A regional public works authority clears rockfall, storm timber and demolition waste from roads and river banks. Its buckets cannot hold a boulder or a log, so crews sling such loads by hand. It will buy, by tender, a hydraulic grab that takes the place of the bucket on its 15 tonne excavators. The depots lie far apart. Crews must be able to grease the grab on the machine, and a burst hose must not drop the load. The grab works outdoors in grit, mud and rain.

The maker is a welding shop for excavator attachments. It works in small batches and has no foundry and no test bench for hydraulics.

| Need | Target or limit |
|---|---|
| Yearly volume | 120 |
| Pick-up | two 65 mm pins at 407 mm centres, 221 mm clear between the grab's inner faces |
| Room for a quick hitch | 80 mm deep behind the line between the pins |
| Oil supply | 60 L/min; port reliefs at 210 bar, pump at 350 bar |
| Hose couplers | ISO 16028, size 12 |
| Load lifted | 2,000 kg |
| Closing moment on a jaw | at least 28 kN m over the whole travel |
| Best closing force at the tips, before friction | 44 kN |
| Closing time | 3 s at most |
| Opening at the tips | at least 900 mm |
| Width of grip at its widest | at least 500 mm |
| Smallest piece held | 200 mm; soil falls through |
| Prying with shut tips | 100 kN from the excavator, no lasting damage |
| Life | 100,000 grips at full force |
| Size shut, without outer hoses | 1,400 x 1,000 x 700 mm |
| Mass | 700 kg at most |

## Design

## What loads the grab

Three cases matter.

- **Gripping:** 44 kN on the tips, 100,000 times. This sets the welds.
- **Holding:** 2,000 kg hung at the tips, about 1.04 m from the pivot, asks for 2,000 × 9.81 × 1.04 = 20 kN m with the oil shut in.
- **Prying:** the excavator puts 100 kN on the shut tips. That is 104 kN m at the pivot, more than twice what the grab makes itself.

## One jaw moves

| Choice | Option | Result |
|---|---|---|
| Jaws | **one fixed, one moving** | one pivot, one cylinder |
| | two moving | a second cylinder of about 56 kg, a second pivot and a link to keep the jaws in step; it closes no faster on the same oil |
| Tines | **three fixed, two moving** | 580 mm wide, gaps of 140 and 150 mm |
| | two and one | with a gap under 200 mm the wide jaw stays under 400 mm |
| | four and three | in 580 mm the gaps are 60 mm, too narrow for a 100 mm tine |
| Cylinder | **pushes to close** | 125 mm bore |
| | pulls to close | needs a 140 mm bore for the same force over a 63 mm rod |

The moving tines pass through the slots of the fixed jaw with 25 mm on their inner sides and 15 mm on their outer sides.

## Bore against lever

At 210 bar a 125 mm bore pushes 21 × 12,272 = 258 kN. The lever is 178 mm long and its tips lie 1,039 mm from the pivot, so the best tip force is 258 × 178 / 1,039 = 44 kN.

A 110 mm bore pushes only 200 kN. It would need a 229 mm lever and about 244 mm of stroke. With 20 mm taken from the 36 mm that the present cylinder leaves between gland and rod eye, it would be 874 mm long when out, and the shut grab would stand about 986 mm high. That is only 14 mm under the limit, and over the same 63 mm rod the cap end would return 60 × 9,503 / 6,386 = 89 L/min through a valve rated for 90. So the bore stays at 125 mm.

The cylinder lies across the head, from a base pin near the belly to the lever's tail. Its 190 mm stroke turns the jaw 65°. The arm is 160 mm shut and 134 mm open.

| | Shut | Best | Open |
|---|---|---|---|
| Arm, mm | 160 | 178 | 134 |
| Moment, kN m | 41 | 46 | 34 |
| Tip force, kN | 40 | 44 | 33 |

At a friction coefficient of 0.15, the pivot, rod pin and base pin take up to about 3.1 kN m of the 34.5 kN m left when open. A 200 mm stroke would shorten the open arm to 122 mm and leave only 28.4 kN m after this friction, or 28.0 with the thicker pins that prying asks for.

## The cylinder is the stop

The piston meets the gland when the jaw is shut and the cap when it is open, so prying goes through the cylinder: 100 × 1,039 / 160 = 650 kN of pull. That gives 330 MPa in the M52 × 2 piston thread and 210 MPa in the 63 mm rod. In the rod eye, half the pull on the wall beside the grease hole gives about 370 MPa. The 42CrMo4 yields at about 650 MPa. The cylinder is bought assembled and tested; the shop presses in its bushes.

## Holding the load when a hose bursts

A double overcentre valve is flanged straight to the barrel, with no hose between them. It traps the oil on both sides and relieves at 270 bar. It must be the relief-compensated version, or back pressure against a closed spool raises its setting. When the jaw opens, the cap end returns 60 × 12,272 / 9,155 = 80 L/min; the valve is rated for 90.

Two short hoses run from the valve to ports welded through the far head plate. These ports take the pull of the outer hoses. The hose end nearest the hitch stays about 96 mm behind the pin line.

## Pins, bushes and grease

The four long pins are all 65 mm, the size the pick-up fixes, so they share bosses and locks. Each boss goes through its 20 mm plate and is welded on both sides. An M16 cross bolt holds each pin still.

The pivot carries up to 258 + 44 = 302 kN in work. Its two bronze bushes, 70 mm long, see about 43 MPa once the groove and lead-ins are taken off. The rod eye is only 62 mm wide and sees about 80 MPa beside its groove, so its bush is case-hardened steel.

The bearing on the base pin is hidden between the plates. A thin line feeds it from a nipple on the near plate. The other three nipples are reached directly.

## Keeping seams out of the stress

Each 30 mm lever plate runs in one piece from the rod pin to the middle of the jaw. The lever's 20 mm floor is in tension and runs under the cross tube into the gripping face.

The pivot sleeve has 9 mm fillets on both faces of each lever plate. At 302 kN their mean throat stress is 302,000 / 8,100 = 37 MPa; outer fillets alone would have 72.

The head plates run on into the fixed jaw as its main webs. The tines' webs stand through the back skin, so these seams can be welded from outside.

## Pieces and how they are made

At 120 a year, cut plate needs no tooling beyond programs and simple fixtures.

| Family | Material | Process | What it asks of the shape |
|---|---|---|---|
| Head plates, cheeks, webs, gussets | S355, 12 to 20 mm | laser | flat, with holes that locate tubes and bars |
| Lever plates | S355, 30 mm | plasma, bored after welding | stock left in the rod pin's bore |
| Gripping skins | 450 HB wear plate, 12 mm | laser, roll, weld with preheat | plain arcs |
| Tips | 450 HB wear plate, 20 mm | laser, bevel, hardface | one shape for all five |
| Back skins | S355, 10 mm | laser, roll | set 10 mm below the cheeks' edges |
| Tubes and tie rods | S355 | saw | 1.5 mm play in their holes |
| Bosses and sleeve | S355 | turn, bore in line after welding | bore stock |
| Pins | 42CrMo4 | turn, induction-harden, grind | plain cylinders |
| Main bushes | phosphor bronze | turn | pressed in |
| Rod bush | 16MnCr5 | turn, case-harden, grind | grinding stock |
| Shims | stainless steel 304 | laser | flat rings |

Valve, hoses, couplers, seals, nipples and screws are bought.

## Building and servicing it

The head plates go on the fixed cross tube first, then inner skins, webs, tie rods and slot plates. Back skins, bosses and gussets follow, then cheeks and tips. The moving jaw is built on its lever plates in the same way. The sleeve is welded inside before the floor and cover shut it in.

Both weldments are bored in line and painted. Bushes and seals go in, the jaw is lowered in and pinned, and the cylinder enters from behind. To change the cylinder, the crew must take the grab off the excavator, because the mounting pins are in its way.

## Check against the brief

| Target | Verdict |
|---|---|
| Yearly volume, 120 | cut and welded plate suits it; shop hours are not costed, and whether they suffice must be worked out before the tender |
| Pick-up and couplers | met: 65 mm pins, 407 and 221 mm; size 12 |
| Oil supply | met at 210 bar; cylinder, valve, hoses and couplers are rated for the pump's 350 |
| Hitch room, 80 mm | met: 96 mm |
| Load, 2,000 kg | met: 20 kN m needed; at 270 bar the valve holds 44 with the jaw open, where it is weakest |
| Hose burst | met by the valve's place; to be proved on each grab, on an excavator, since the shop has no test bench |
| Moment, 28 kN m | to be tested: about 31.4 at the open end after pin friction, with the cylinder's seals not counted; about 31.0 with the thicker pins |
| Tip force, 44 kN | met before friction |
| Closing, 3 s | met: 2.33 L at 60 L/min takes 2.3 s |
| Opening, 900 mm | met: about 980 mm |
| Grip and gaps | met: the fixed jaw is 580 mm wide against 500 asked, the moving jaw 350; the largest gap between tines is 150 mm, which lets soil through but not a 200 mm piece. A single small piece must be pinched, since the sides are open |
| Greasing on the machine | met: four nipples |
| Grit, mud and rain | not shown: the steel is painted and the pivot and base pin have dust seals, but the rod eye has none; seals must be added there, or a greasing interval proved in grit |
| Size | met: 1,240 × 900 × 600 mm, within 1,400 × 1,000 × 700 |
| Mass, 700 kg | estimated at 600 kg before the prying changes; to be weighed with them |
| Life, 100,000 grips | to be tested; I estimate 160,000 at the worst corner, where the lever enters the inner skin |
| Prying, 100 kN | missed on paper |

The cylinder's mean stresses stay under yield, but that is not yet a pass. Trapped oil can add 258 kN to the 650 on its gland, 908 in all, and stress peaks at the rod eye's grease hole; the cylinder's maker must work out both. The pins fail. The main pin is the worst, with about 710 kN on it: bending is 590 MPa if the bosses bear at their inner edges and 1,140 MPa if they bear at mid-length. Local peaks in the lever beside the sleeve, estimated at 235 MPa in a full grip, would also pass yield. One pin size gives common bosses and bushes, but the main and base pins must grow to 80 mm: 1,140 × (65 / 80)³ = 611 MPa, only 6% under the steel's 650. An 80 mm bore would leave only 8 mm of wall in the bosses' 96 mm pilots, so bosses, bushes, seals, sleeve and the cylinder's base eye must be laid out anew. The lever must be strengthened round the wider sleeve, and it and the rod pin worked out for 650 kN, and the tines of both jaws for 100 kN at the tips; this adds mass. Thicker pins also rub more: the 1.7 kN m that these two take when open becomes 2.1, which leaves about 31.0 of the 34.5. I bar hard prying until the grab has passed a load test at 100 kN and its pins have come out straight.

Nothing on the grab limits the supply. If the excavator's port reliefs are not set to 210 bar, the cylinder can push far harder than the jaws are designed for. The nameplate is stamped MAX 210 BAR before it is welded on, and a fitter must measure the port reliefs before the grab first works on each excavator.

## Pins still too thin

The model that follows has none of the prying changes yet. They hold up release: a broken pin or jaw drops the load.

design.py (build123d, millimetres) builds the pieces and their assembly, and ends with product, the parts list, where each made piece names the folder of its shop programs. Its other words: bodies: what moves as one, the first standing still; joins: how the copies of a body hold; joints: a tree, each at 0 in the pose drawn; stops: copies that meet at the end of a range; loops: pins that close a linkage; cables: drawn only; order: each copy with the way it comes from, and how far; show: about six seconds of the product at work; part_of: the larger machine; yearly: how many are made in a year; spec: the ratings, loads, sizes and flows of such a product; drives: what moves each axis; tools: tool points with their payload. Part 1 of 2:

FILE: design.py
from collections import namedtuple
from math import acos, asin, atan2, cos, degrees, dist, pi, radians, sin, sqrt

from build123d import *


# ---------------------------------------------------------------- Axes
# Places are (x, z) in the side view: x from the main pivot, z from the floor. Widths are measured from the middle.
NEAR, FAR = -1, 1
SIDES = (NEAR, FAR)
PIVOT = (0, 786)
ROD_PIN = (-167, 848)
BASE_PIN = (-91, 66)
UPPER_MOUNT = (-348, 630)
MOUNT_CENTRES, MOUNT_LEAN = 407, 2.3  # Caterpillar 315 pick-up: 65 pins at 407 centres, 221 between the bosses
MOUNT_SPREAD, PIN_D = 221, 65
ROD_PIN_D, PIN_PLAY = 60, 0.2
FIT_UP = 0.1  # root gap of curved seams
HOLE_PLAY, STOCK_PLAY = 0.3, 1.5  # in cut holes and slits: for turned pilots, and for tube, bar and plate as they are rolled
PRESS, CLOSURE = 0.1, 0.07  # interference of the bushes, and how far it closes their bores, which are made so much over size
EDGE = 1  # lead-in of bores and pilots

# ---------------------------------------------------------------- Head
# An outline is a chain of arcs (x, z, radius) joined by tangents: a positive radius turns left, 0 is a corner.
HEAD_T, HEAD_GAP = 20, 265
HEAD_EDGE = [(234, 736, -172), (*PIVOT, 65), (-300, 1017, -310), (-355, 626, 84), (-790, 403, -402), (-349, 208, 75),
             (*BASE_PIN, BASE_PIN[1]), (215, 127, 0)]
BOSS_D, PILOT_D = 100, 96  # a boss goes through its plate, up to the shoulder between these
LOCK_BOSS_H, LOCK_AT, LOCK_FLATS, LOCK_FLAT_FROM = 50, 32, 94, 13  # far side
LOCK_HOLE, LOCK_BOLT_L = 17, 120  # M16 cross bolts
MOUNT_PIN_PROUD, MAIN_PIN_PROUD, PIN_TAIL, PIN_CHAMFER = 8, 20, 3, 1.5
CROSS_T, CROSS_L, CROSS_INSET, CROSS_CLEAR, CROSS_WINDOW = 12, 100, 8, 44, (120, 40)
RIB_T, GUSSET_T, GUSSET_TOE = 12, 15, 8
WINDOW_GUSSET_L, WINDOW_GUSSET_WAY, WINDOW_AT, WINDOW = 286, 184.6, (110, 43), (96, 34)
GUSSET_L, GUSSET_H, GUSSET_FOOT_AT, GUSSET_WAY = 272, 100, 201.2, 204.2
PIVOT_RIB_H = 105
NAMEPLATE, NAMEPLATE_R, NAMEPLATE_AT, NAMEPLATE_LEAN = (55, 118, 6), 3, (-269, 437), 4
GREASE_POINT = (-232, 104)
NIPPLE_D, NIPPLE_PITCH, NIPPLE_TAP = 10, 1, 10  # DIN 71412 M10 x 1
NIPPLE_WASHER = (10.5, 30, 2.5)
PORTS, PORT_D, PORT_PILOT_D, PORT_H = [(-190, 540), (-229, 456)], 40, 36, 20  # oil ways through the far plate

# ---------------------------------------------------------------- Jaws
TUBE_D, TUBE_WALL, TUBE_PROUD = 80, 8, 18
CLOSING_BAR_D, MOUSE_HOLE = 8, 20  # the bar fills the slit between a tube and its inner skin
TIE_D, TIE_PROUD = 40, 2
CHEEK_T, WEB_T, SKIN_T, BACK_T = 15, 12, 12, 10
CHEEK_R, FACE_R, BACK_R, BACK_INSET = 54, 59, 540, 10
TINE_W, SKIN_LIP, SLOT_R, SLOT_PLATE_BACK = 100, 8, 8, 1.6
TIP_L, TIP_T, TIP_BEVEL, TIP_LAND = 142, 20, 28, 2
NOSE, TIP_SEAT = (72, 76), 112  # along the tip and under its face
NOSE_PLATE_L, NOSE_PLATE_INSET, NOSE_PLATE_FROM = 42, 5, 15
FIXED_TUBE, MOVING_TUBE = (37, 615), (177, 760)

# hand: the side to which the jaw curls. face, back: the arcs of the gripping face and of the back.
# slot: where the slots end, as angles on the last arc of the face and on the arc of the back.
# web: where the tines' webs begin, and from where on they stand through the back skin, as angles on its arc
Jaw = namedtuple("Jaw", "hand tube face back tip tip_way tines slot web ties")
FIXED = Jaw(hand=1, tube=FIXED_TUBE, face=[(571, 591, 440), (656, 644, 535)], back=(525, BACK_R, BACK_R),
            tip=(660, 108), tip_way=6.6, tines=(-240, 0, 240), slot=(252.5, 262.4), web=(234, 240), ties=[(173, 264), (363, 116)])
MOVING = Jaw(hand=-1, tube=MOVING_TUBE, face=[(142, 148, -520)], back=(234, 266, -BACK_R),
             tip=(671, 144), tip_way=-94, tines=(-125, 125), slot=(15.8, 6), web=(62, 5), ties=[(247, 727), (522, 618), (660, 428)])

LEVER_T, LEVER_GAP = 30, 106
LEVER_BELLY = 66
LEVER_EDGE = [(250, 789, 0), (76, 814, 80), (*ROD_PIN, 50), (*PIVOT, LEVER_BELLY)]
LEVER_END = 41  # the lever plates run on inside the jaw to this angle on its back, and lap the webs
LEVER_RIB_TOE, LEVER_RIB_SAG = 14, 5
COVER_T, COVER_FROM, COVER_BEND, COVER_LAP = 12, (-35, 861), (75, 831, -30), 5
FLOOR_T, FLOOR_R, FLOOR_LET_IN = 20, 160, 190  # the floor is let so far into the inner skin
SLEEVE_D, SLEEVE_CORE, SLEEVE_NIPPLES, SLEEVE_NIPPLE_WAY = 105, 72, 20, 130
MAIN_BUSH_D, MAIN_BUSH_L, DUST_SEAL_W, DUST_SEAL_ROOM = 80, 70, 6, 7
SQUEEZE = 0.5  # the dust seals are drawn at their free size, so much into each face
SPIRAL_LEAD, SPIRAL_GROOVE = 20, (4, 1.5)  # grease way of the main bushes
SHIM_T, END_FLOAT = 1.5, 1
LEVER_BOSS_D, ROD_BOLT_D, ROD_BOLT_L, ROD_BOLT_SEAT, ROD_BOLT_WAY = 90, 10, 80, 36.5, 200
ROD_BOLT_PITCH, ROD_BOLT_HOLE, ROD_BOLT_COUNTERBORE = 1.5, 11, 17
CENTRE_HOLE_D = 7
LOCK_WASHER = (10.5, 16, 1.5)  # ribbed, under the M10 cap screws

# ---------------------------------------------------------------- Weld beads
BOSS_LEG, SLEEVE_LEG, LEG, NAMEPLATE_LEG = 10, 9, 7, 4
RIB_FILLET_L, LIP_FILLET_FROM = 70, 32
SADDLE_ARC, SADDLE_WAYS, LEVER_ARC, LEVER_ARC_WAY = 44, (61, 143), 90, 107  # round the tubes, between their ribs and skins
SLEEVE_ARC, SLEEVE_WAYS = 168, (34, 202)  # inside each lever plate, in two runs from the floor round to the floor
BUTT_BEAD = (12, 1.5)  # wide and high
HARD_BEAD, HARD_PITCH, HARD_BEADS, HARD_FROM = (7, 2.5), 30, 3, 10

# ---------------------------------------------------------------- Bought cylinder, from the base pin along its axis
BORE, ROD_D, STROKE, PRESSURE, RELIEF, FLOW = 125, 63, 190, 210, 270, 60
BARREL_D, BORE_FROM, SLIDE_PLAY, EYE_PLAY = 150, 164, 0.1, 1
BASE_EYE_D, BASE_EYE_GREASE = 110, 150
ROD_EYE_D, ROD_EYE_W, ROD_EYE_NECK, ROD_EYE_GREASE = 104, 62, 80, 25
ROD_BUSH_D, GREASE_GROOVE, GREASE_HOLE = 70, (6, 1), 4
CAP_NECK_D, CAP_CONE, CAP_WELL = 80, (62, 102), (44, 42)
PISTON_L, PISTON_THREAD, PISTON_PITCH = 44, 52, 2
GLAND_D, GLAND_HEAD, GLAND_INSIDE, GLAND_NOSE = 158, 32, 50, 114
OIL_WAY, PIPE_D, PIPE_OUT, UNION_D = 10, 16, 86, 28
PAD_AT, PAD_L, PAD_W, PAD_TOP = 150, 90, 65, 98  # on the jaw's side of the barrel, away from the carrier's hitch

# ---------------------------------------------------------------- Valve and hoses
VALVE_W, VALVE_H, VALVE_PORTS, VALVE_BOLTS, CARTRIDGE = 116, 40, 22, 22, (27, 12)
VALVE_BOLT_D, VALVE_BOLT_PITCH, VALVE_BOLT_L, VALVE_TAP = 10, 1.5, 55, 18
VALVE_RING, VALVE_RING_SEAT = (13, 2.5), 1.9
BSP_D, BSP_PITCH, BSP_L, BSP_DRILL = 20.96, 1.814, 14, 19  # G1/2, ISO 1179
ELBOW_NUT, ELBOW_R, INNER_HOSE_WAY, OUTER_HOSE_WAYS = (27, 14), 22, 275, (275, 185)
INNER_HOSE_BOWS = [((-178, 319), 109), ((-184, 249), 128)]  # place and direction of each one's middle; 320 and 305 long between the ferrules
FERRULE_D, FERRULE_L, HOSE_D, GUARD_D, GREASE_LINE_D = 28, 40, 22, 26, 6  # half-inch compact hose, which bends to R90
COUPLER_D, COUPLER_L, COUPLER_NOSE = 38, 62, (24.5, 18)  # ISO 16028, size 12
COUPLERS_AT = [(480, 350), (-200, 420)]  # (x, y) on the floor at the far side, on hoses of about 2.5 m
DRILL_POINT = 118


# ---------------------------------------------------------------- Plane geometry
def toward(angle):
    return Vector(cos(radians(angle)), sin(radians(angle)))


def bearing(start, end):
    return degrees(atan2(end[1] - start[1], end[0] - start[0]))


def corner(point):
    return (point.X, point.Y, 0)


def straights(chain):
    """The tangents that join a chain's arcs, each as (start, end, direction in degrees)."""
    found = []
    for first, second in zip(chain, chain[1:]):
        way = bearing(first, second) - degrees(asin((second[2] - first[2]) / dist(first[:2], second[:2])))
        left = toward(way + 90)
        found.append((Vector(first[:2]) - left * first[2], Vector(second[:2]) - left * second[2], way))
    return found


def beside(chain, left):
    """The parallel of an open chain, so far to its left, with a corner at each end."""
    moved = [(x, z, radius - left) for x, z, radius in chain]
    runs = straights(moved)
    return [corner(runs[0][0]), *moved[1:-1], corner(runs[-1][1])]


def backward(chain):
    return [(x, z, -radius) for x, z, radius in reversed(chain)]


def shortened(chain, start=0, end=0):
    """An open chain with so much taken off its first and last straight."""
    first, last = straights(chain)[0], straights(chain)[-1]
    return [corner(first[0] + toward(first[2]) * start), *chain[1:-1], corner(last[1] - toward(last[2]) * end)]


def course(chain):
    """The wire along an open chain."""
    runs = straights(chain)
    with BuildLine() as line:
        for (start, end, way), following in zip(runs, runs[1:]):
            Line(start, end)
            TangentArc(end, following[0], tangent=toward(way))
        Line(*runs[-1][:2])
    return line.wire()


def outline(chain):
    """The face inside a closed chain."""
    runs = straights(chain + chain[:1])
    with BuildSketch() as sketch:
        with BuildLine():
            for (start, end, way), following in zip(runs, runs[1:] + runs[:1]):
                Line(start, end)
                if (following[0] - end).length > 0.001:
                    TangentArc(end, following[0], tangent=toward(way))
        make_face()
    face = sketch.face()
    return face if face.normal_at().Z > 0 else -face


def band(chain, near, far):
    """The face between two parallels of an open chain."""
    return outline(beside(chain, near) + backward(beside(chain, far)))


def to_circle(point, way, centre, radius):
    """The distance from a point inside a circle to its rim, in a given direction."""
    offset = point - Vector(centre[:2])
    along = offset.dot(toward(way))
    return sqrt(along**2 + radius**2 - offset.length**2) - along


def to_line(point, way, start, line_way):
    """The distance from a point to a straight line, in a given direction."""
    across = toward(line_way + 90)
    return (start - point).dot(across) / toward(way).dot(across)


def past(place):
    """All that lies ahead of a place."""
    with BuildSketch() as sketch:
        with Locations(place):
            Rectangle(2 * BACK_R, 2 * BACK_R, align=AHEAD)
    return sketch.face()


# ---------------------------------------------------------------- The lines of a jaw
def under_tip(jaw, along, depth):
    return Vector(jaw.tip) + toward(jaw.tip_way) * along - toward(jaw.tip_way + 90) * jaw.hand * depth


def face_line(jaw):
    return [(*jaw.tube, -jaw.hand * FACE_R), *jaw.face, (*jaw.tip, 0)]


def back_line(jaw):
    return [(*jaw.tube, jaw.hand * CHEEK_R), jaw.back, corner(under_tip(jaw, *NOSE))]


def back_skin_line(jaw):
    """The outside of the back skin, which starts against the cross tube."""
    start = sqrt((TUBE_D / 2 + FIT_UP) ** 2 - (CHEEK_R - BACK_INSET - BACK_T) ** 2)
    return shortened(beside(back_line(jaw), jaw.hand * BACK_INSET), start, NOSE_PLATE_INSET)


def split_face(jaw):
    """The gripping face in two, parted midway between its arcs."""
    line = beside(face_line(jaw), 0)
    start, end, _ = straights(line)[1]
    seam = corner((start + end) / 2)
    return shortened([*line[:2], seam], end=FIT_UP / 2), shortened([seam, *line[2:]], start=FIT_UP / 2)


def on_arc(jaw, arc, angle):
    """A place on one of a jaw's arcs, with x pointing along it to the tips."""
    return Location(Vector(arc[:2]) + toward(angle) * abs(arc[2]), angle + 90 * jaw.hand)


def on_face(jaw, along):
    """A place on the first straight of the gripping face."""
    start, _, way = straights(face_line(jaw))[0]
    return Location(start + toward(way) * along, way)


def under_face(jaw):
    return beside(face_line(jaw), -jaw.hand * (SKIN_T + FIT_UP))


def tine_side(jaw):
    """The outline that cheeks and webs share."""
    nose = [corner(under_tip(jaw, TIP_SEAT, TIP_T)), corner(under_tip(jaw, 0, TIP_T))]
    return outline(beside(back_line(jaw), 0) + nose + backward(under_face(jaw)))


def over_back(jaw):
    """The room of the back skin, and what lies outside it."""
    return band(back_line(jaw), -jaw.hand * BACK_T, jaw.hand * (BACK_INSET + BACK_T + FIT_UP))


def lever_toe():
    """Where the lever plates' edge goes through the moving back skin."""
    (inside, _, way), (start, _, skin_way) = straights(LEVER_EDGE)[0], straights(back_skin_line(MOVING))[0]
    return Location(inside + toward(way) * to_line(inside, way, start, skin_way), skin_way)


def floor_bend():
    """The arc that turns the lever's lower edge into the gripping face, so placed that the floor passes under the tube."""
    along = sqrt((FLOOR_R + FLOOR_T + TUBE_D / 2 + FIT_UP) ** 2 - (FLOOR_R + FACE_R) ** 2)
    centre = (on_face(MOVING, along) * Pos(0, -FLOOR_R)).position
    return (centre.X, centre.Y, -FLOOR_R)


def floor_line():
    """The underside of the lever's floor, from the sleeve to where it ends in the inner skin."""
    line = beside([LEVER_EDGE[-1], floor_bend(), corner(on_face(MOVING, FLOOR_LET_IN).position)], 0)
    return shortened(line, sqrt((SLEEVE_D / 2 + FIT_UP) ** 2 - (LEVER_BELLY - FLOOR_T) ** 2))


def half_width(jaw):
    return jaw.tines[-1] + TINE_W / 2


def cheek_out(jaw):
    return half_width(jaw) - SKIN_LIP


def tine_cores(jaw):
    """The middle of the room inside each tine: the cheeks are thicker than the webs."""
    return [y - (CHEEK_T - WEB_T) / 2 * (y > 0) + (CHEEK_T - WEB_T) / 2 * (y < 0) for y in jaw.tines]


def web_places(jaw):
    return [y + side * (CORE_W + WEB_T) / 2 for y in tine_cores(jaw) for side in (-1, 1)][1:-1]


def gaps(middles, width):
    """The slots between strips of one width, as (middle, width)."""
    return [((a + b) / 2, b - a - width) for a, b in zip(middles, middles[1:])]


def slot_plate_foot(jaw):
    """Where the slot plates meet the inner skin, their direction, and their height to the back skin."""
    arc, way = jaw.face[-1], jaw.slot[0] - jaw.hand * SLOT_PLATE_BACK
    foot = Vector(arc[:2]) + toward(way) * (abs(arc[2]) + SKIN_T + FIT_UP)
    faces = [foot + toward(way + 90) * side * BACK_T / 2 for side in (-1, 1)]
    return foot, way, min(to_circle(face, way, jaw.back, BACK_R - BACK_INSET - BACK_T) for face in faces) - FIT_UP


# ---------------------------------------------------------------- Sizes that follow
LOWER_MOUNT = tuple(Vector(UPPER_MOUNT) + toward(MOUNT_LEAN - 90) * MOUNT_CENTRES)[:2]
HEAD_PINS = [UPPER_MOUNT, LOWER_MOUNT, PIVOT, BASE_PIN]
HEAD_IN, HEAD_OUT = HEAD_GAP / 2, HEAD_GAP / 2 + HEAD_T
HEAD_LINE = [beside(face_line(FIXED), 0)[0], *HEAD_EDGE]
LEVER_IN, LEVER_OUT = LEVER_GAP / 2, LEVER_GAP / 2 + LEVER_T
BOSS_H = (HEAD_GAP - MOUNT_SPREAD) / 2
PILOT_L = HEAD_T + BOSS_H
LEVER_BOSS_H = LEVER_IN - ROD_EYE_W / 2 - EYE_PLAY
SLEEVE_L = MOUNT_SPREAD - 2 * SHIM_T - END_FLOAT
SLEEVE_SEAT = DUST_SEAL_ROOM + MAIN_BUSH_L
DUST_SEAL_AT = SLEEVE_L / 2 - DUST_SEAL_ROOM + DUST_SEAL_W
PIN_END = HEAD_OUT + LOCK_BOSS_H + PIN_TAIL  # the far end of the four long pins
PIN_HOLE_AT = LOCK_BOSS_H + PIN_TAIL - LOCK_AT
MOUNT_PIN_L = PIN_END + HEAD_OUT + BOSS_H + MOUNT_PIN_PROUD
MAIN_PIN_L = PIN_END + HEAD_OUT + BOSS_H + MAIN_PIN_PROUD
ROD_BOLTS_AT = LEVER_IN - LEVER_BOSS_H / 2
CORE_W = TINE_W - 2 * SKIN_LIP - CHEEK_T - WEB_T
COVER_LINE = [(*COVER_FROM, 0), COVER_BEND, shortened(beside(back_skin_line(MOVING), FIT_UP), COVER_LAP)[0]]
RAM_L, RAM_WAY = dist(BASE_PIN, ROD_PIN), bearing(BASE_PIN, ROD_PIN)
LEVER_R, PIVOT_TO_BASE = dist(PIVOT, ROD_PIN), dist(PIVOT, BASE_PIN)
SHUT, OPEN = (degrees(acos((LEVER_R**2 + PIVOT_TO_BASE**2 - length**2) / (2 * LEVER_R * PIVOT_TO_BASE))) for length in (RAM_L, RAM_L - STROKE))
PISTON_AT = BORE_FROM + STROKE
GLAND_AT = PISTON_AT + PISTON_L
ROD_L = RAM_L - ROD_EYE_NECK - PISTON_AT
ELBOW_OUT, ELBOW_REACH = ELBOW_NUT[1] + ELBOW_R, ELBOW_R + FERRULE_L
# Slits in the skins, as (where it ends, the way from there: 1 to the tips or -1 to the tube, middle, width)
FIXED_BACK_SLITS = [(on_arc(FIXED, FIXED.back, FIXED.web[1]) * Pos(-STOCK_PLAY / 2, 0), 1, y, WEB_T + STOCK_PLAY) for y in web_places(FIXED)]
MOVING_BACK_SLITS = [(lever_toe() * Pos(STOCK_PLAY, 0), -1, side * (LEVER_IN + LEVER_T / 2), LEVER_T + STOCK_PLAY) for side in SIDES]
MOVING_FACE_SLITS = [(on_face(MOVING, FLOOR_LET_IN + FIT_UP), -1, 0, 2 * LEVER_OUT + STOCK_PLAY)]
# The back skins lie between these faces of cheeks and head plates, measured toward the near side
MOVING_BAY, FIXED_BAY = (CHEEK_T - cheek_out(MOVING), cheek_out(MOVING) - CHEEK_T), (-HEAD_IN, HEAD_IN)
NEAR_BAY, FAR_BAY = (HEAD_OUT, cheek_out(FIXED) - CHEEK_T), (CHEEK_T - cheek_out(FIXED), -HEAD_OUT)
BASE = (Align.CENTER, Align.CENTER, Align.MIN)
TOP = (Align.CENTER, Align.CENTER, Align.MAX)
AHEAD = (Align.MIN, Align.CENTER)


# ---------------------------------------------------------------- Shapes that several pieces share
def section(points):
    """A half section (radius, z) for a revolve about z."""
    with BuildSketch(Plane.XZ) as sketch:
        Polygon(*points, align=None)
    return sketch.sketch


def ring_section(inside, outside, low, high):
    return section([(inside / 2, low), (outside / 2, low), (outside / 2, high), (inside / 2, high)])


def bore_wall(diameter, low, high, lead_in=EDGE):
    """The inside of a half section from its top down, chamfered at both mouths."""
    radius = diameter / 2
    return [(radius + lead_in, high), (radius, high - lead_in), (radius, low + lead_in), (radius + lead_in, low)]


def outer_wall(diameter, low, high, lead_in=EDGE):
    radius = diameter / 2
    return [(radius - lead_in, low), (radius, low + lead_in), (radius, high - lead_in), (radius - lead_in, high)]


def drilling(at, way, diameter, depth):
    """What a twist drill takes out, to be subtracted."""
    point = diameter / 2 * toward(DRILL_POINT / 2).X / toward(DRILL_POINT / 2).Y
    with BuildPart() as hole:
        revolve(section([(0, 0), (diameter / 2, 0), (diameter / 2, depth), (0, depth + point)]), Axis.Z)
    return Plane(at, z_dir=way) * hole.part


def nipple_hole(diameter, angle, z, wall):
    """A tapped hole for a grease fitting, through the wall of a ring."""
    with BuildPart() as hole:
        with Locations(Plane(toward(angle) * diameter / 2 + Vector(0, 0, z), z_dir=toward(angle))):
            Cylinder(NIPPLE_D / 2, NIPPLE_TAP, align=TOP)
            Cylinder((NIPPLE_D - NIPPLE_PITCH) / 2, wall + 3, align=TOP)
    return hole.part


def cut_bar(diameter, length, wall=0):
    with BuildPart() as bar:
        Cylinder(diameter / 2, length)
        if wall:
            Hole(diameter / 2 - wall)
    return bar.part


def stock_holes(jaw, diameter, *places):
    """Wide enough for tube or bar as it is rolled. A jaw is tacked face down, so these lie against that side of their holes."""
    up = toward(straights(face_line(jaw))[0][2] - 90 * jaw.hand)
    with BuildSketch() as holes:
        with Locations(*places), Locations(up * (STOCK_PLAY / 2 - FIT_UP)):
            Circle((diameter + STOCK_PLAY) / 2)
    return holes.sketch


def through_holes(jaw):
    return stock_holes(jaw, TUBE_D, jaw.tube) + stock_holes(jaw, TIE_D, *jaw.ties)


def plain_ring(inside, outside, width):
    with BuildPart() as ring:
        revolve(ring_section(inside, outside, 0, width), Axis.Z)
    return ring.part


# ---------------------------------------------------------------- Head
def head_plate(ports):
    """It runs on to the slot plate as the fixed jaw's main web, and the back skins are welded to its sides."""
    foot, way, _ = slot_plate_foot(FIXED)
    with BuildPart() as plate:
        with BuildSketch():
            add(outline(HEAD_LINE))
            add(band(face_line(FIXED), -SKIN_T - FIT_UP, FACE_R), mode=Mode.SUBTRACT)
            add(tine_side(FIXED) - past(Location(foot, way + 90) * Pos(-BACK_T / 2, 0)))
            with Locations(on_face(FIXED, 0)):
                Rectangle(MOUSE_HOLE, FACE_R, align=(Align.MIN, Align.MAX), mode=Mode.SUBTRACT)
            add(through_holes(FIXED), mode=Mode.SUBTRACT)
            with Locations(*HEAD_PINS):
                Circle((PILOT_D + HOLE_PLAY) / 2, mode=Mode.SUBTRACT)
            with Locations(*(PORTS if ports else [GREASE_POINT])):
                Circle((PORT_PILOT_D + HOLE_PLAY if ports else NIPPLE_D) / 2, mode=Mode.SUBTRACT)
        extrude(amount=HEAD_T / 2, both=True)
    return plate.part


def make_head_plate():
    return head_plate(ports=False)


def make_far_head_plate():
    return head_plate(ports=True)


def shouldered_wall(pilot, length, diameter, height):
    """The outside of a boss whose shoulder lies on its plate at z = 0."""
    return [(pilot / 2 - EDGE, -length), (pilot / 2, EDGE - length), (pilot / 2, 0), (diameter / 2, 0), (diameter / 2, height - EDGE),
            (diameter / 2 - EDGE, height)]


def boss_wall(height):
    return shouldered_wall(PILOT_D, PILOT_L, BOSS_D, height)


def boss(height):
    with BuildPart() as turned:
        revolve(section(boss_wall(height) + bore_wall(PIN_D, -PILOT_L, height)), Axis.Z)
    return turned.part


def make_boss():
    return boss(BOSS_H)


def make_lock_boss():
    with BuildPart() as lock:
        add(boss(LOCK_BOSS_H))
        with Locations((0, 0, LOCK_FLAT_FROM)), PolarLocations(LOCK_FLATS / 2, 2):
            Box(BOSS_D, BOSS_D, LOCK_BOSS_H, align=(Align.MIN, Align.CENTER, Align.MIN), mode=Mode.SUBTRACT)
        with Locations(Plane((0, 0, LOCK_AT), z_dir=(1, 0, 0))):
            Hole(LOCK_HOLE / 2)
    return lock.part


def port_wall():
    return shouldered_wall(PORT_PILOT_D, HEAD_T, PORT_D, PORT_H)


def make_port_boss():
    """Tapped G1/2 right through, for a hose end at each face."""
    with BuildPart() as port:
        revolve(section(port_wall() + [(BSP_D / 2, PORT_H), (BSP_D / 2, -HEAD_T)]), Axis.Z)
    return port.part


def make_cross_plate():
    with BuildPart() as plate:
        with BuildSketch():
            Rectangle(CROSS_L, HEAD_GAP)
            SlotOverall(*CROSS_WINDOW, rotation=90, mode=Mode.SUBTRACT)
        extrude(amount=CROSS_T / 2, both=True)
    return plate.part


def make_window_gusset():
    height = cheek_out(FIXED) - CHEEK_T - HEAD_OUT
    with BuildPart() as gusset:
        with BuildSketch():
            Polygon((TUBE_D / 2, 0), (WINDOW_GUSSET_L, 0), (WINDOW_GUSSET_L, GUSSET_TOE), (CHEEK_R, height), (TUBE_D / 2, height), align=None)
            with Locations(WINDOW_AT):
                SlotOverall(*WINDOW, mode=Mode.SUBTRACT)
        extrude(amount=RIB_T / 2, both=True)
    return gusset.part


def make_lower_gusset():
    with BuildPart() as gusset:
        with BuildSketch():
            Polygon((0, 0), (GUSSET_L, 0), (GUSSET_L, GUSSET_TOE), (GUSSET_TOE, GUSSET_H), (0, GUSSET_H), align=None)
        extrude(amount=GUSSET_T / 2, both=True)
    return gusset.part


def make_pivot_rib():
    end, snipe = dist(FIXED_TUBE, PIVOT) - BOSS_D / 2, BOSS_LEG + EDGE
    with BuildPart() as rib:
        with BuildSketch():
            Polygon((TUBE_D / 2, 0), (end - snipe, 0), (end, snipe), (end, BOSS_H - 2 * EDGE), (TUBE_D / 2 + GUSSET_TOE, PIVOT_RIB_H),
                    (TUBE_D / 2, PIVOT_RIB_H), align=None)
        extrude(amount=RIB_T / 2, both=True)
    return rib.part


def make_nameplate():
    """Stamped MAX 210 BAR; the letters are not drawn"""
    with BuildPart() as plate:
        with BuildSketch():
            RectangleRounded(*NAMEPLATE[:2], NAMEPLATE_R)
        extrude(amount=NAMEPLATE[2] / 2, both=True)
    return plate.part


# ---------------------------------------------------------------- Jaws
def cheek(jaw):
    with BuildPart() as plate:
        with BuildSketch():
            with Locations(jaw.tube):
                Circle(CHEEK_R)
            with Locations(on_face(jaw, 0)):
                Rectangle(CHEEK_R, 2 * (SKIN_T + FIT_UP), align=AHEAD, mode=Mode.SUBTRACT)
            add(tine_side(jaw))
            add(through_holes(jaw), mode=Mode.SUBTRACT)
        extrude(amount=CHEEK_T / 2, both=True)
    return plate.part


def web(jaw):
    """Where it stands through the back skin it is as high as the cheeks, and is welded from outside like them."""
    start, rise = (past(on_arc(jaw, jaw.back, angle)) for angle in jaw.web)
    with BuildPart() as plate:
        with BuildSketch():
            add(tine_side(jaw))
            add(over_back(jaw) - rise, mode=Mode.SUBTRACT)
            add(start, mode=Mode.INTERSECT)
            add(through_holes(jaw), mode=Mode.SUBTRACT)
        extrude(amount=WEB_T / 2, both=True)
    return plate.part


def slot_tools(root, slots):
    """What the slots between the tines take out of a skin, from their root on."""
    with BuildPart() as tools:
        with BuildSketch(Plane(root * Rot(90, 0, 0))):
            for middle, width in slots:
                with Locations((0, middle)):
                    RectangleRounded(BACK_R, width, SLOT_R, align=AHEAD)
        extrude(amount=TINE_W, both=True)
    return tools.part


def slit_tools(slits):
    with BuildPart() as tools:
        for end, way, middle, width in slits:
            with Locations(end * Pos(way * BACK_R, 0, middle)):
                Box(2 * BACK_R, 2 * BACK_R, width)
    return tools.part


def inner_skin(jaw, line, slotted=True, slits=()):
    with BuildPart() as skin:
        extrude(band(line, 0, -jaw.hand * SKIN_T), amount=half_width(jaw), both=True)
        if slotted:
            add(slot_tools(on_arc(jaw, jaw.face[-1], jaw.slot[0]), gaps(jaw.tines, TINE_W)), mode=Mode.SUBTRACT)
        if slits:
            add(slit_tools(slits), mode=Mode.SUBTRACT)
    return skin.part


def back_skin(jaw, bay, slits):
    with BuildPart() as skin:
        extrude(Pos(0, 0, (bay[0] + bay[1]) / 2) * band(back_skin_line(jaw), 0, jaw.hand * BACK_T), amount=(bay[1] - bay[0] - HOLE_PLAY) / 2, both=True)
        add(slot_tools(on_arc(jaw, jaw.back, jaw.slot[1]), gaps(tine_cores(jaw), CORE_W - STOCK_PLAY)), mode=Mode.SUBTRACT)
        add(slit_tools(slits), mode=Mode.SUBTRACT)
    return skin.part


def slot_plate(jaw):
    with BuildPart() as plate:
        with BuildSketch():
            Rectangle(slot_plate_foot(jaw)[2], gaps(tine_cores(jaw), CORE_W + 2 * WEB_T)[0][1], align=AHEAD)
        extrude(amount=BACK_T / 2, both=True)
    return plate.part


def make_fixed_cheek():
    return cheek(FIXED)


def make_moving_cheek():
    return cheek(MOVING)


def make_fixed_web():
    return web(FIXED)


def make_moving_web():
    return web(MOVING)


def make_throat_skin():
    return inner_skin(FIXED, split_face(FIXED)[0], slotted=False)


def make_fixed_tine_skin():
    return inner_skin(FIXED, split_face(FIXED)[1])


def make_moving_tine_skin():
    return inner_skin(MOVING, face_line(MOVING), slits=MOVING_FACE_SLITS)


def make_fixed_back_skin():
    return back_skin(FIXED, FIXED_BAY, FIXED_BACK_SLITS)


def make_near_back_skin():
    return back_skin(FIXED, NEAR_BAY, FIXED_BACK_SLITS)


def make_far_back_skin():
    return back_skin(FIXED, FAR_BAY, FIXED_BACK_SLITS)


def make_moving_back_skin():
    return back_skin(MOVING, MOVING_BAY, MOVING_BACK_SLITS)


def make_fixed_slot_plate():
    return slot_plate(FIXED)


def make_moving_slot_plate():
    return slot_plate(MOVING)


def make_nose_plate():
    with BuildPart() as plate:
        with BuildSketch():
            Rectangle(NOSE_PLATE_L, CORE_W, align=AHEAD)
        extrude(amount=BACK_T / 2, both=True)
    return plate.part


def tube_length(jaw):
    return 2 * (cheek_out(jaw) + TUBE_PROUD)


def tie_length(jaw):
    return 2 * (cheek_out(jaw) + TIE_PROUD)


def closing_bar_length(jaw):
    """The fixed jaw's bar runs from cheek to cheek; the moving jaw has one at each side of the lever."""
    inside = cheek_out(jaw) - CHEEK_T
    return 2 * inside if jaw is FIXED else inside - LEVER_OUT


def make_fixed_closing_bar():
    return cut_bar(CLOSING_BAR_D, closing_bar_length(FIXED))


def make_moving_closing_bar():
    return cut_bar(CLOSING_BAR_D, closing_bar_length(MOVING))


def make_fixed_tube():
    return cut_bar(TUBE_D, tube_length(FIXED), TUBE_WALL)


def make_moving_tube():
    return cut_bar(TUBE_D, tube_length(MOVING), TUBE_WALL)


def make_fixed_tie_rod():
    return cut_bar(TIE_D, tie_length(FIXED))


def make_moving_tie_rod():
    return cut_bar(TIE_D, tie_length(MOVING))


def make_tip():
    """Its face lies at z = 0."""
    with BuildPart() as tip:
        Box(TIP_L, TINE_W, TIP_T, align=(Align.MIN, Align.CENTER, Align.MAX))
        split(bisect_by=Plane((TIP_L - TIP_BEVEL, 0, 0), z_dir=(TIP_T - TIP_LAND, 0, TIP_BEVEL)), keep=Keep.BOTTOM)
    return tip.part


# ---------------------------------------------------------------- Lever and main pivot
def make_lever_plate():
    """One plate from the rod pin to the middle of the jaw, threaded on the tube and two tie rods; no seam crosses it."""
    let_in = on_face(MOVING, FLOOR_LET_IN - STOCK_PLAY)
    with BuildPart() as plate:
        with BuildSketch():
            add(outline([*LEVER_EDGE, floor_bend(), corner(let_in.position), corner((let_in * Pos(0, FLOOR_T)).position)]))
            add(over_back(MOVING) & past(lever_toe()), mode=Mode.SUBTRACT)
            add(tine_side(MOVING) - over_back(MOVING) - past(on_arc(MOVING, MOVING.back, LEVER_END)))
            add(through_holes(MOVING), mode=Mode.SUBTRACT)
            add(stock_holes(MOVING, SLEEVE_D, PIVOT), mode=Mode.SUBTRACT)
        extrude(amount=LEVER_T / 2, both=True)
        with Locations(ROD_PIN):
            Hole(ROD_PIN_D / 2)
    return plate.part


def make_lever_cover():
    """The top flange of the lever's box; it runs on to the jaw's back skin."""
    with BuildPart() as cover:
        extrude(band(COVER_LINE, 0, COVER_T), amount=LEVER_IN, both=True)
    return cover.part


def make_lever_floor():
    """The bottom flange, which is in tension: it runs in one piece from the sleeve, under the tube and into the gripping face."""
    with BuildPart() as plate:
        extrude(band(floor_line(), 0, FLOOR_T), amount=LEVER_IN, both=True)
    return plate.part


def make_lever_rib():
    start, end = SLEEVE_D / 2, dist(PIVOT, MOVING_TUBE) - TUBE_D / 2
    snipe, height = SLEEVE_LEG + 2 * EDGE, cheek_out(MOVING) - CHEEK_T - LEVER_OUT
    with BuildPart() as rib:
        with BuildSketch():
            with BuildLine():
                edge = Polyline((start + snipe, LEVER_RIB_TOE), (start, LEVER_RIB_TOE), (start, snipe), (start + snipe, 0), (end, 0), (end, height),
                                (end - GUSSET_TOE, height))
                SagittaArc(edge @ 1, edge @ 0, LEVER_RIB_SAG)
            make_face()
        extrude(amount=RIB_T / 2, both=True)
    return rib.part


def sleeve_bore():
    """A seat for a bush and its seal at each end, with a room for grease between."""
    seat, core, end = MAIN_BUSH_D / 2, SLEEVE_CORE / 2, SLEEVE_L / 2
    half = [(seat + EDGE, end), (seat, end - EDGE), (seat, end - SLEEVE_SEAT), (core, end - SLEEVE_SEAT)]
    return half + [(radius, -z) for radius, z in reversed(half)]


def sleeve(diameter, grease_way, grease_at):
    with BuildPart() as tube:
        revolve(section(outer_wall(diameter, -SLEEVE_L / 2, SLEEVE_L / 2) + sleeve_bore()), Axis.Z)
        for z in grease_at:
            add(nipple_hole(diameter, grease_way, z, (diameter - SLEEVE_CORE) / 2), mode=Mode.SUBTRACT)
    return tube.part


def make_pivot_sleeve():
    return sleeve(SLEEVE_D, SLEEVE_NIPPLE_WAY, (-SLEEVE_NIPPLES, SLEEVE_NIPPLES))


def make_lever_boss():
    """The rod pin's cross screw sinks into one wall and is threaded into the other."""
    with BuildPart() as ring:
        revolve(section(outer_wall(LEVER_BOSS_D, -LEVER_BOSS_H / 2, LEVER_BOSS_H / 2) + bore_wall(ROD_PIN_D, -LEVER_BOSS_H / 2, LEVER_BOSS_H / 2)), Axis.Z)
        with Locations(Plane.YZ):
            Hole(ROD_BOLT_D / 2)
            Cylinder(ROD_BOLT_HOLE / 2, LEVER_BOSS_D, align=BASE, mode=Mode.SUBTRACT)
        with Locations(Plane.YZ.offset(ROD_BOLT_SEAT)):
            Cylinder(ROD_BOLT_COUNTERBORE / 2, LEVER_BOSS_D, align=BASE, mode=Mode.SUBTRACT)
    return ring.part


def make_main_bush():
    """A spiral groove leads the grease from the room between the bushes across the loaded side, and out to the dust seal."""
    bore, (width, depth) = PIN_D + CLOSURE, SPIRAL_GROOVE
    with BuildLine() as turn:
        Helix(SPIRAL_LEAD, SPIRAL_LEAD, bore / 2)
    with BuildPart() as groove:
        sweep(ring_section(bore - 2 * depth, bore + 2 * depth, -width / 2, width / 2), turn.wire(), is_frenet=True)
    with BuildPart() as bush:
        revolve(section(outer_wall(MAIN_BUSH_D + PRESS, 0, MAIN_BUSH_L) + bore_wall(bore, 0, MAIN_BUSH_L)), Axis.Z)
        for z in range(-SPIRAL_LEAD // 2, MAIN_BUSH_L + SPIRAL_LEAD // 2, SPIRAL_LEAD):
            add(Pos(0, 0, z) * groove.part, mode=Mode.SUBTRACT)
    return bush.part


def make_shim():
    return plain_ring(PIN_D + 1, PILOT_D, SHIM_T)


def make_rod_bush():
    """Grease goes round the outer groove, through the holes and round the inner groove."""
    outside, end, (groove_w, groove_depth) = ROD_BUSH_D + PRESS, ROD_EYE_W / 2, GREASE_GROOVE
    with BuildPart() as bush:
        revolve(section(outer_wall(outside, -end, end) + bore_wall(ROD_PIN_D + CLOSURE, -end, end)), Axis.Z)
        revolve(ring_section(outside - 2 * groove_depth, outside + 1, -groove_w / 2, groove_w / 2), Axis.Z, mode=Mode.SUBTRACT)
        revolve(ring_section(ROD_PIN_D - 1, ROD_PIN_D + 2 * groove_depth, -groove_w / 2, groove_w / 2), Axis.Z, mode=Mode.SUBTRACT)
        with Locations(Plane.YZ):
            Hole(GREASE_HOLE / 2)
    return bush.part


# ---------------------------------------------------------------- Pins
def long_pin(length):
    """From its locked end at z = 0."""
    with BuildPart() as pin:
        Cylinder((PIN_D - PIN_PLAY) / 2, length, align=BASE)
        chamfer(pin.edges().filter_by(GeomType.CIRCLE), PIN_CHAMFER)
        with Locations(Plane((0, 0, PIN_HOLE_AT), z_dir=(1, 0, 0))):
            Hole(LOCK_HOLE / 2)
    return pin.part


def make_mounting_pin():
    return long_pin(MOUNT_PIN_L)


def make_main_pin():
    return long_pin(MAIN_PIN_L)


def make_base_pin():
    return long_pin(MOUNT_PIN_L)


def make_rod_pin():
    with BuildPart() as pin:
        Cylinder((ROD_PIN_D - PIN_PLAY) / 2, 2 * LEVER_OUT)
        chamfer(pin.edges().filter_by(GeomType.CIRCLE), PIN_CHAMFER)
        with Locations(*[Plane((0, 0, z), z_dir=(1, 0, 0)) for z in (-ROD_BOLTS_AT, ROD_BOLTS_AT)]):
            Hole(ROD_BOLT_HOLE / 2)
        for end in (-1, 1):
            add(drilling((0, 0, end * LEVER_OUT), (0, 0, -end), CENTRE_HOLE_D, CENTRE_HOLE_D), mode=Mode.SUBTRACT)
    return pin.part


# ---------------------------------------------------------------- Weld beads, as the welder lays them from wire
def ring_fillet(diameter, leg, arc=360):
    """The middle of its arc lies on +x."""
    with BuildPart() as bead:
        revolve(Rot(0, 0, -arc / 2) * section([(diameter / 2, 0), (diameter / 2 + leg, 0), (diameter / 2, leg)]), Axis.Z, arc)
    return bead.part


def foot_fillet(length, width, leg, radius=0):
    """Round the foot of a plate that stands on z = 0."""
    with BuildPart() as bead:
        for z, out in ((0, leg), (leg - EDGE, EDGE)):
            with BuildSketch(Plane.XY.offset(z)):
                RectangleRounded(length + 2 * out, width + 2 * out, radius + out)
        loft()
        with BuildSketch():
            RectangleRounded(length, width, radius) if radius else Rectangle(length, width)
        extrude(amount=leg, mode=Mode.SUBTRACT)
    return bead.part


def gusset_fillet(start, toe, thickness):
    """Along both sides of a gusset, and round its toe."""
    with BuildPart() as bead:
        add(foot_fillet(2 * toe, thickness, LEG))
        split(bisect_by=Plane.YZ.offset(start))
    return bead.part


def skin_fillet(line, left, side, outward):
    """Between a skin that follows a line, and a cheek at z = 0; the bead lies to the left (1) or right (-1) of the line."""
    start, _, way = straights(line)[0]
    with BuildPart() as bead:
        with BuildLine():
            add(course(line))
        with BuildSketch(Plane(start, x_dir=toward(way + 90), z_dir=toward(way))):
            Polygon((0, 0), (left * LEG, 0), (0, -side * outward * LEG), align=None)
        sweep()
    return bead.part


def lip_fillet(jaw, side):
    return skin_fillet(shortened(beside(face_line(jaw), -jaw.hand * SKIN_T), LIP_FILLET_FROM), -jaw.hand, side, 1)


def crest_fillet(jaw, side):
    return skin_fillet(back_skin_line(jaw), -jaw.hand, side, -1)


def crown(width, height, length):
    """A straight bead along y, on z = 0."""
    with BuildPart() as bead:
        with BuildSketch(Plane.XZ):
            with BuildLine():
                Line((-width / 2, 0), (width / 2, 0))
                ThreePointArc((width / 2, 0), (0, height), (-width / 2, 0))
            make_face()
        extrude(amount=length / 2, both=True)
    return bead.part


def make_boss_fillet():
    return ring_fillet(BOSS_D, BOSS_LEG)


def make_pilot_fillet():
    return ring_fillet(PILOT_D, BOSS_LEG)


def make_tube_fillet():
    return ring_fillet(TUBE_D, LEG)


def make_saddle_fillet():
    return ring_fillet(TUBE_D, LEG, SADDLE_ARC)


def make_lever_fillet():
    return ring_fillet(TUBE_D, LEG, LEVER_ARC)


def make_tie_fillet():
    return ring_fillet(TIE_D, TIE_PROUD)


def make_sleeve_fillet():
    return ring_fillet(SLEEVE_D, SLEEVE_LEG)


def make_inner_sleeve_fillet():
    """The sleeve is welded to both faces of each lever plate."""
    return ring_fillet(SLEEVE_D, SLEEVE_LEG, SLEEVE_ARC)


def make_window_gusset_fillet():
    return gusset_fillet(TUBE_D / 2, WINDOW_GUSSET_L, RIB_T)


def make_lower_gusset_fillet():
    return gusset_fillet(EDGE, GUSSET_L, GUSSET_T)


def make_nameplate_fillet():
    return foot_fillet(*NAMEPLATE[:2], NAMEPLATE_LEG, NAMEPLATE_R)


def make_rib_fillet():
    """Beside a rib that stands on y = 0."""
    with BuildPart() as bead:
        with BuildSketch(Plane.YZ):
            Polygon((0, RIB_T / 2), (LEG, RIB_T / 2), (0, RIB_T / 2 + LEG), align=None)
        extrude(amount=RIB_FILLET_L / 2, both=True)
    return bead.part


def make_near_fixed_fillet():
    return lip_fillet(FIXED, NEAR)


def make_far_fixed_fillet():
    return lip_fillet(FIXED, FAR)


def make_near_moving_fillet():
    return lip_fillet(MOVING, NEAR)


def make_far_moving_fillet():
    return lip_fillet(MOVING, FAR)


def make_near_crest_fillet():
    return crest_fillet(MOVING, NEAR)


def make_far_crest_fillet():
    return crest_fillet(MOVING, FAR)


def make_throat_bead():
    return crown(*BUTT_BEAD, 2 * half_width(FIXED))


def make_tip_bead():
    return crown(*BUTT_BEAD, TINE_W)


def make_hardfacing():
    """Crossed beads on a tip's face."""
    field = TIP_L - TIP_BEVEL - HARD_FROM
    with BuildPart() as beads:
        for angle in (-45, 45):
            with Locations(Location((HARD_FROM + field / 2, 0), angle)), GridLocations(HARD_PITCH, 0, HARD_BEADS, 1):
                add(crown(*HARD_BEAD, 2 * field))
        with Locations((HARD_FROM, 0)):
            Box(field, TINE_W, TIP_T, align=(Align.MIN, Align.CENTER, Align.CENTER), mode=Mode.INTERSECT)
    return beads.part


# ---------------------------------------------------------------- Bought cylinder
def make_barrel():
    """Cross tube, cap, honed tube, gland, valve pad and pipe, from the base pin along z; the seals are not drawn"""
    rim, head, rod, top = BARREL_D / 2, GLAND_AT + GLAND_INSIDE, (ROD_D + SLIDE_PLAY) / 2, GLAND_AT + GLAND_INSIDE + GLAND_HEAD
    well, well_floor, port = CAP_WELL[0] / 2, BORE_FROM - CAP_WELL[1], GLAND_AT + OIL_WAY / 2
    with BuildLine(Plane.XZ) as oil_way:
        FilletPolyline((PAD_TOP, PAD_AT + VALVE_PORTS), (PIPE_OUT, PAD_AT + VALVE_PORTS), (PIPE_OUT, port), (GLAND_NOSE / 2, port), radius=PIPE_D / 2)
    with BuildPart() as barrel:
        revolve(section([(0, 0), (CAP_NECK_D / 2, 0), (CAP_NECK_D / 2, CAP_CONE[0]), (rim, CAP_CONE[1]), (rim, head), (GLAND_D / 2, head),
                         (GLAND_D / 2, top), (0, top)]), Axis.Z)
        with Locations((PAD_TOP, 0, PAD_AT)):
            Box(PAD_TOP, PAD_W, PAD_L, align=(Align.MAX, Align.CENTER, Align.CENTER))
        with Locations((PIPE_OUT, 0, PAD_AT)):
            Cylinder(PIPE_D / 2, port - PAD_AT, align=BASE)
        with Locations(Plane.YZ * Pos(0, port)):
            Cylinder(UNION_D / 2, PAD_TOP, align=BASE)
        with Locations(Plane.XZ):
            Cylinder(BASE_EYE_D / 2, SLEEVE_L, mode=Mode.SUBTRACT)
            add(sleeve(BASE_EYE_D, BASE_EYE_GREASE, [0]))
        revolve(section([(0, well_floor), (well, well_floor), (well, BORE_FROM), (BORE / 2, BORE_FROM), (BORE / 2, GLAND_AT + OIL_WAY),
                         (GLAND_NOSE / 2, GLAND_AT + OIL_WAY), (GLAND_NOSE / 2, GLAND_AT), (rod, GLAND_AT), (rod, top), (0, top)]), Axis.Z, mode=Mode.SUBTRACT)
        with BuildSketch(Plane.YZ.offset(PAD_TOP)):
            with Locations((0, PAD_AT + VALVE_PORTS)):
                Circle(OIL_WAY / 2)
        sweep(path=oil_way.wire(), mode=Mode.SUBTRACT)
        with Locations(Plane.YZ.offset(PAD_TOP)):
            with Locations((0, PAD_AT - VALVE_PORTS)):
                Hole(OIL_WAY / 2, PAD_TOP)
            with Locations((-VALVE_BOLTS, PAD_AT), (VALVE_BOLTS, PAD_AT)):
                Hole(VALVE_BOLT_D / 2, VALVE_TAP)
    return barrel.part


def make_piston():
    """Screwed on the rod up to its shoulder. At the end of the stroke it is the jaw's stop."""
    return plain_ring(PISTON_THREAD, BORE - SLIDE_PLAY, PISTON_L)


def make_rod():
    with BuildPart() as rod:
        revolve(section([(0, 0), (PISTON_THREAD / 2, 0), (PISTON_THREAD / 2, PISTON_L), (ROD_D / 2, PISTON_L), (ROD_D / 2, ROD_L), (0, ROD_L)]), Axis.Z)
    return rod.part


def make_rod_eye():
    """Its neck is friction-welded to the rod over the whole section."""
    end = ROD_EYE_W / 2
    with BuildPart() as eye:
        with Locations(Plane.XZ):
            Cone(ROD_EYE_W / 2 - 5 * EDGE, ROD_D / 2, ROD_EYE_NECK, align=BASE)
        Cylinder(ROD_EYE_D / 2 - EDGE, ROD_EYE_W, mode=Mode.SUBTRACT)
        revolve(section(outer_wall(ROD_EYE_D, -end, end) + bore_wall(ROD_BUSH_D, -end, end)), Axis.Z)
        add(nipple_hole(ROD_EYE_D, ROD_EYE_GREASE, 0, (ROD_EYE_D - ROD_BUSH_D) / 2), mode=Mode.SUBTRACT)
    return eye.part


# ---------------------------------------------------------------- Bought parts
def hexagon(across, low, high):
    with BuildPart() as prism:
        with BuildSketch(Plane.XY.offset(low)):
            RegularPolygon(across / 2, 6, major_radius=False)
        extrude(amount=high - low)
    return prism.part


def cap_screw(diameter, length, head, key):
    with BuildPart() as screw:
        Cylinder(diameter / 2, length, align=TOP)
        Cylinder(head / 2, diameter, align=BASE)
        chamfer(screw.edges().sort_by(Axis.Z)[-1], diameter / 10)
        add(hexagon(key, diameter / 2, diameter), mode=Mode.SUBTRACT)
    return screw.part


def o_ring(bore, cord):
    with BuildPart() as ring:
        Torus((bore + cord) / 2, cord / 2)
    return ring.part


def make_lock_bolt():
    with BuildPart() as bolt:
        Cylinder(8, LOCK_BOLT_L, align=TOP)
        add(hexagon(24, 0, 10))
    return bolt.part


def make_lock_nut():
    with BuildPart() as nut:
        add(hexagon(24, 0, 14.8))
        Cylinder(11.3, 19.6, align=BASE)
        Hole(8)
    return nut.part


def make_rod_pin_screw():
    return cap_screw(ROD_BOLT_D, ROD_BOLT_L, 16, 8)


def make_valve_screw():
    return cap_screw(VALVE_BOLT_D, VALVE_BOLT_L, 16, 8)


def make_rod_pin_washer():
    return plain_ring(*LOCK_WASHER)


def make_valve_washer():
    return plain_ring(*LOCK_WASHER)


def make_grease_nipple():
    with BuildPart() as nipple:
        revolve(section([(0, -7), (NIPPLE_D / 2, -7), (NIPPLE_D / 2, 1), (2.4, 1), (2.4, 6), (3.25, 7.5), (3.25, 8.5), (2, 10), (0, 10)]), Axis.Z)
        add(hexagon(11, 0, 3))
        Hole(1)
    return nipple.part


def make_line_fitting():
    with BuildPart() as fitting:
        Cylinder(NIPPLE_D / 2, 7, align=TOP)
        add(hexagon(14, 0, 6))
        add(hexagon(12, 6, 18))
        Hole(2)
    return fitting.part


def make_nipple_washer():
    return plain_ring(*NIPPLE_WASHER)


def make_dust_seal():
    """A U-cup, open toward -z."""
    low, high = PIN_D / 2 - SQUEEZE, MAIN_BUSH_D / 2 + SQUEEZE
    lip = (high - low) / 3
    with BuildPart() as seal:
        revolve(section([(low, 0), (low + lip, 0), ((low + high) / 2, DUST_SEAL_W / 2), (high - lip, 0), (high, 0), (high, DUST_SEAL_W),
                         (low, DUST_SEAL_W)]), Axis.Z)
    return seal.part


def make_valve_o_ring():
    return o_ring(*VALVE_RING)

def make_lock_valve():
    """Each port in its +y end leads to a port in the flange; the cartridges between them are not drawn"""
    with BuildPart() as valve:
        Box(PAD_L, VALVE_W, VALVE_H, align=BASE)
        with GridLocations(0, 2 * VALVE_BOLTS, 1, 2):
            Hole(VALVE_BOLT_D / 2 + 0.5)
        for x in (-VALVE_PORTS, VALVE_PORTS):
            add(Plane((x, -VALVE_W / 2, VALVE_H / 2), z_dir=(0, -1, 0)) * hexagon(CARTRIDGE[0], 0, CARTRIDGE[1]))
            with Locations((x, 0, 0)):
                Cylinder(VALVE_RING[0] / 2 + VALVE_RING[1], VALVE_RING_SEAT, align=BASE, mode=Mode.SUBTRACT)
                Cylinder(OIL_WAY / 2, VALVE_H / 2 + OIL_WAY, align=BASE, mode=Mode.SUBTRACT)
            with Locations(Plane((x, VALVE_W / 2, VALVE_H / 2), z_dir=(0, 1, 0))):
                Cylinder(BSP_D / 2, BSP_L + 3, align=TOP, mode=Mode.SUBTRACT)
                Cylinder(OIL_WAY / 2 + 0.5, VALVE_W / 2, align=TOP, mode=Mode.SUBTRACT)
    return valve.part


def make_hose_elbow():
    """Its stud points to -z and its ferrule to +x."""
    with BuildLine(Plane.XZ) as centre:
        FilletPolyline((0, -BSP_L), (0, ELBOW_OUT), (ELBOW_REACH, ELBOW_OUT), radius=ELBOW_R)
    with BuildPart() as elbow:
        with BuildSketch(Plane.XY.offset(-BSP_L)):
            Circle(PIPE_D / 2)
        sweep(path=centre.wire())
        Cylinder(BSP_D / 2, BSP_L, align=TOP)
        add(hexagon(ELBOW_NUT[0], 0, ELBOW_NUT[1]))
        with Locations(Plane((ELBOW_REACH, 0, ELBOW_OUT), z_dir=(1, 0, 0))):
            Cylinder(FERRULE_D / 2, FERRULE_L - 2, align=TOP)
        with BuildSketch(Plane.XY.offset(-BSP_L)):
            Circle(OIL_WAY / 2)
        sweep(path=centre.wire(), mode=Mode.SUBTRACT)
    return elbow.part


def coupler(nose_d):
    """A flat-face quick coupler on its hose ferrule, which ends at z = 0."""
    body, nose = FERRULE_L + ELBOW_NUT[1], FERRULE_L + COUPLER_L
    with BuildPart() as plug:
        revolve(section([(0, 0), (FERRULE_D / 2, 0), (FERRULE_D / 2, body), (COUPLER_D / 2, body), (COUPLER_D / 2, nose), (nose_d / 2, nose),
                         (nose_d / 2, nose + COUPLER_NOSE[1]), (0, nose + COUPLER_NOSE[1])]), Axis.Z)
        add(hexagon(32, FERRULE_L, body))
    return plug.part


def make_male_coupler():
    return coupler(COUPLER_NOSE[0])


def make_female_coupler():
    return coupler(COUPLER_D - 4)


# ---------------------------------------------------------------- Places
def spot(place, y=0):
    x, z = tuple(place)[:2]
    return Vector(x, y, z)


def upright(y):
    """For a plate drawn in the side view, with its middle at y."""
    return Pos(0, y, 0) * Rot(90, 0, 0)


def axial(place, y, way, turn=0):
    """For a round piece on a pin's axis: its z points to the near or far side, its x to the angle turn."""
    return Location(Plane(spot(place, y), x_dir=spot(toward(turn)), z_dir=(0, way, 0)))


def edgewise(place, angle, y=0, side=FAR):
    """For a plate that runs across the grab: its x points to the angle, its y to that side."""
    along = spot(toward(angle))
    return Location(Plane(spot(place, y), x_dir=along, z_dir=along.cross(Vector(0, side, 0))))


def radial(place, angle, radius, y=0):
    """For a screw or fitting whose z points away from a pin's axis."""
    return Location(Plane(spot(Vector(place) + toward(angle) * radius, y), x_dir=(0, 1, 0), z_dir=spot(toward(angle))))


def on_ram(z):
    return Location(Plane(spot(Vector(BASE_PIN) + toward(RAM_WAY) * z), x_dir=spot(toward(RAM_WAY - 90)), z_dir=spot(toward(RAM_WAY))))


def tip_places(jaw):
    return [edgewise(under_tip(jaw, FIT_UP, 0), jaw.tip_way, y, jaw.hand) for y in jaw.tines]


def tip_seam_places(jaw):
    """Across the butt between a tip and the inner skin, which meet at a slight angle."""
    way = straights(face_line(jaw))[-1][2]
    edges = [Vector(jaw.tip) - toward(way) * BUTT_BEAD[0] / 2, under_tip(jaw, BUTT_BEAD[0] / 2, 0)]
    return [edgewise((edges[0] + edges[1]) / 2, bearing(*map(tuple, edges)), y, jaw.hand) for y in jaw.tines]


def nose_places(jaw):
    heel = under_tip(jaw, *NOSE)
    way = bearing(tuple(heel), tuple(under_tip(jaw, TIP_SEAT, TIP_T)))
    start = heel + toward(way) * NOSE_PLATE_FROM + toward(way + 90) * jaw.hand * (NOSE_PLATE_INSET + BACK_T / 2)
    return [edgewise(start, way, y) for y in tine_cores(jaw)]


def closing_bar_place(jaw, y=0):
    way, under_skin = straights(face_line(jaw))[0][2], FACE_R - SKIN_T - CLOSING_BAR_D / 2
    along = sqrt(((TUBE_D + CLOSING_BAR_D) / 2) ** 2 - under_skin**2)
    return axial(Vector(jaw.tube) + toward(way) * along + toward(way + 90) * jaw.hand * under_skin, y, NEAR)


def slot_plate_places(jaw):
    foot, way, _ = slot_plate_foot(jaw)
    return [edgewise(foot, way, y) for y, _ in gaps(tine_cores(jaw), CORE_W)]


def rib_fillet_places(start, end, y, along):
    """At both sides of the near and the far rib that run from start toward end."""
    way = bearing(start, end)
    middle = Vector(start) + toward(way) * (along + RIB_FILLET_L / 2)
    return [edgewise(middle, way + turn, side * y, side) for side in SIDES for turn in (0, 180)]


def throat_seam_place():
    start, end, way = straights(beside(face_line(FIXED), 0))[1]
    return edgewise((start + end) / 2, way)


def cross_plate_places():
    """Inside the two straight edges of the head that meet at the base pin."""
    (_, rear_end, rear_way), (belly_start, _, belly_way) = straights(HEAD_LINE)[-2:]
    along, inward = CROSS_CLEAR + CROSS_L / 2, CROSS_INSET + CROSS_T / 2
    return [edgewise(rear_end - toward(rear_way) * along + toward(rear_way + 90) * inward, rear_way),
            edgewise(belly_start + toward(belly_way) * along + toward(belly_way + 90) * inward, belly_way)]


GUSSET_FOOT = Vector(FIXED.back[:2]) + toward(GUSSET_FOOT_AT) * (BACK_R - BACK_INSET + HOLE_PLAY)
VALVE = on_ram(PAD_AT) * Location(Plane((PAD_TOP, 0, 0), x_dir=(0, 0, -1), z_dir=(1, 0, 0)))
VALVE_ELBOWS = [VALVE * Location(Plane((x, VALVE_W / 2, VALVE_H / 2), x_dir=(0, 0, -1), z_dir=(0, 1, 0))) for x in (-VALVE_PORTS, VALVE_PORTS)]
INNER_ELBOWS = [axial(port, HEAD_IN, NEAR, INNER_HOSE_WAY) for port in PORTS]
OUTER_ELBOWS = [axial(port, HEAD_OUT + PORT_H, FAR, way) for port, way in zip(PORTS, OUTER_HOSE_WAYS)]
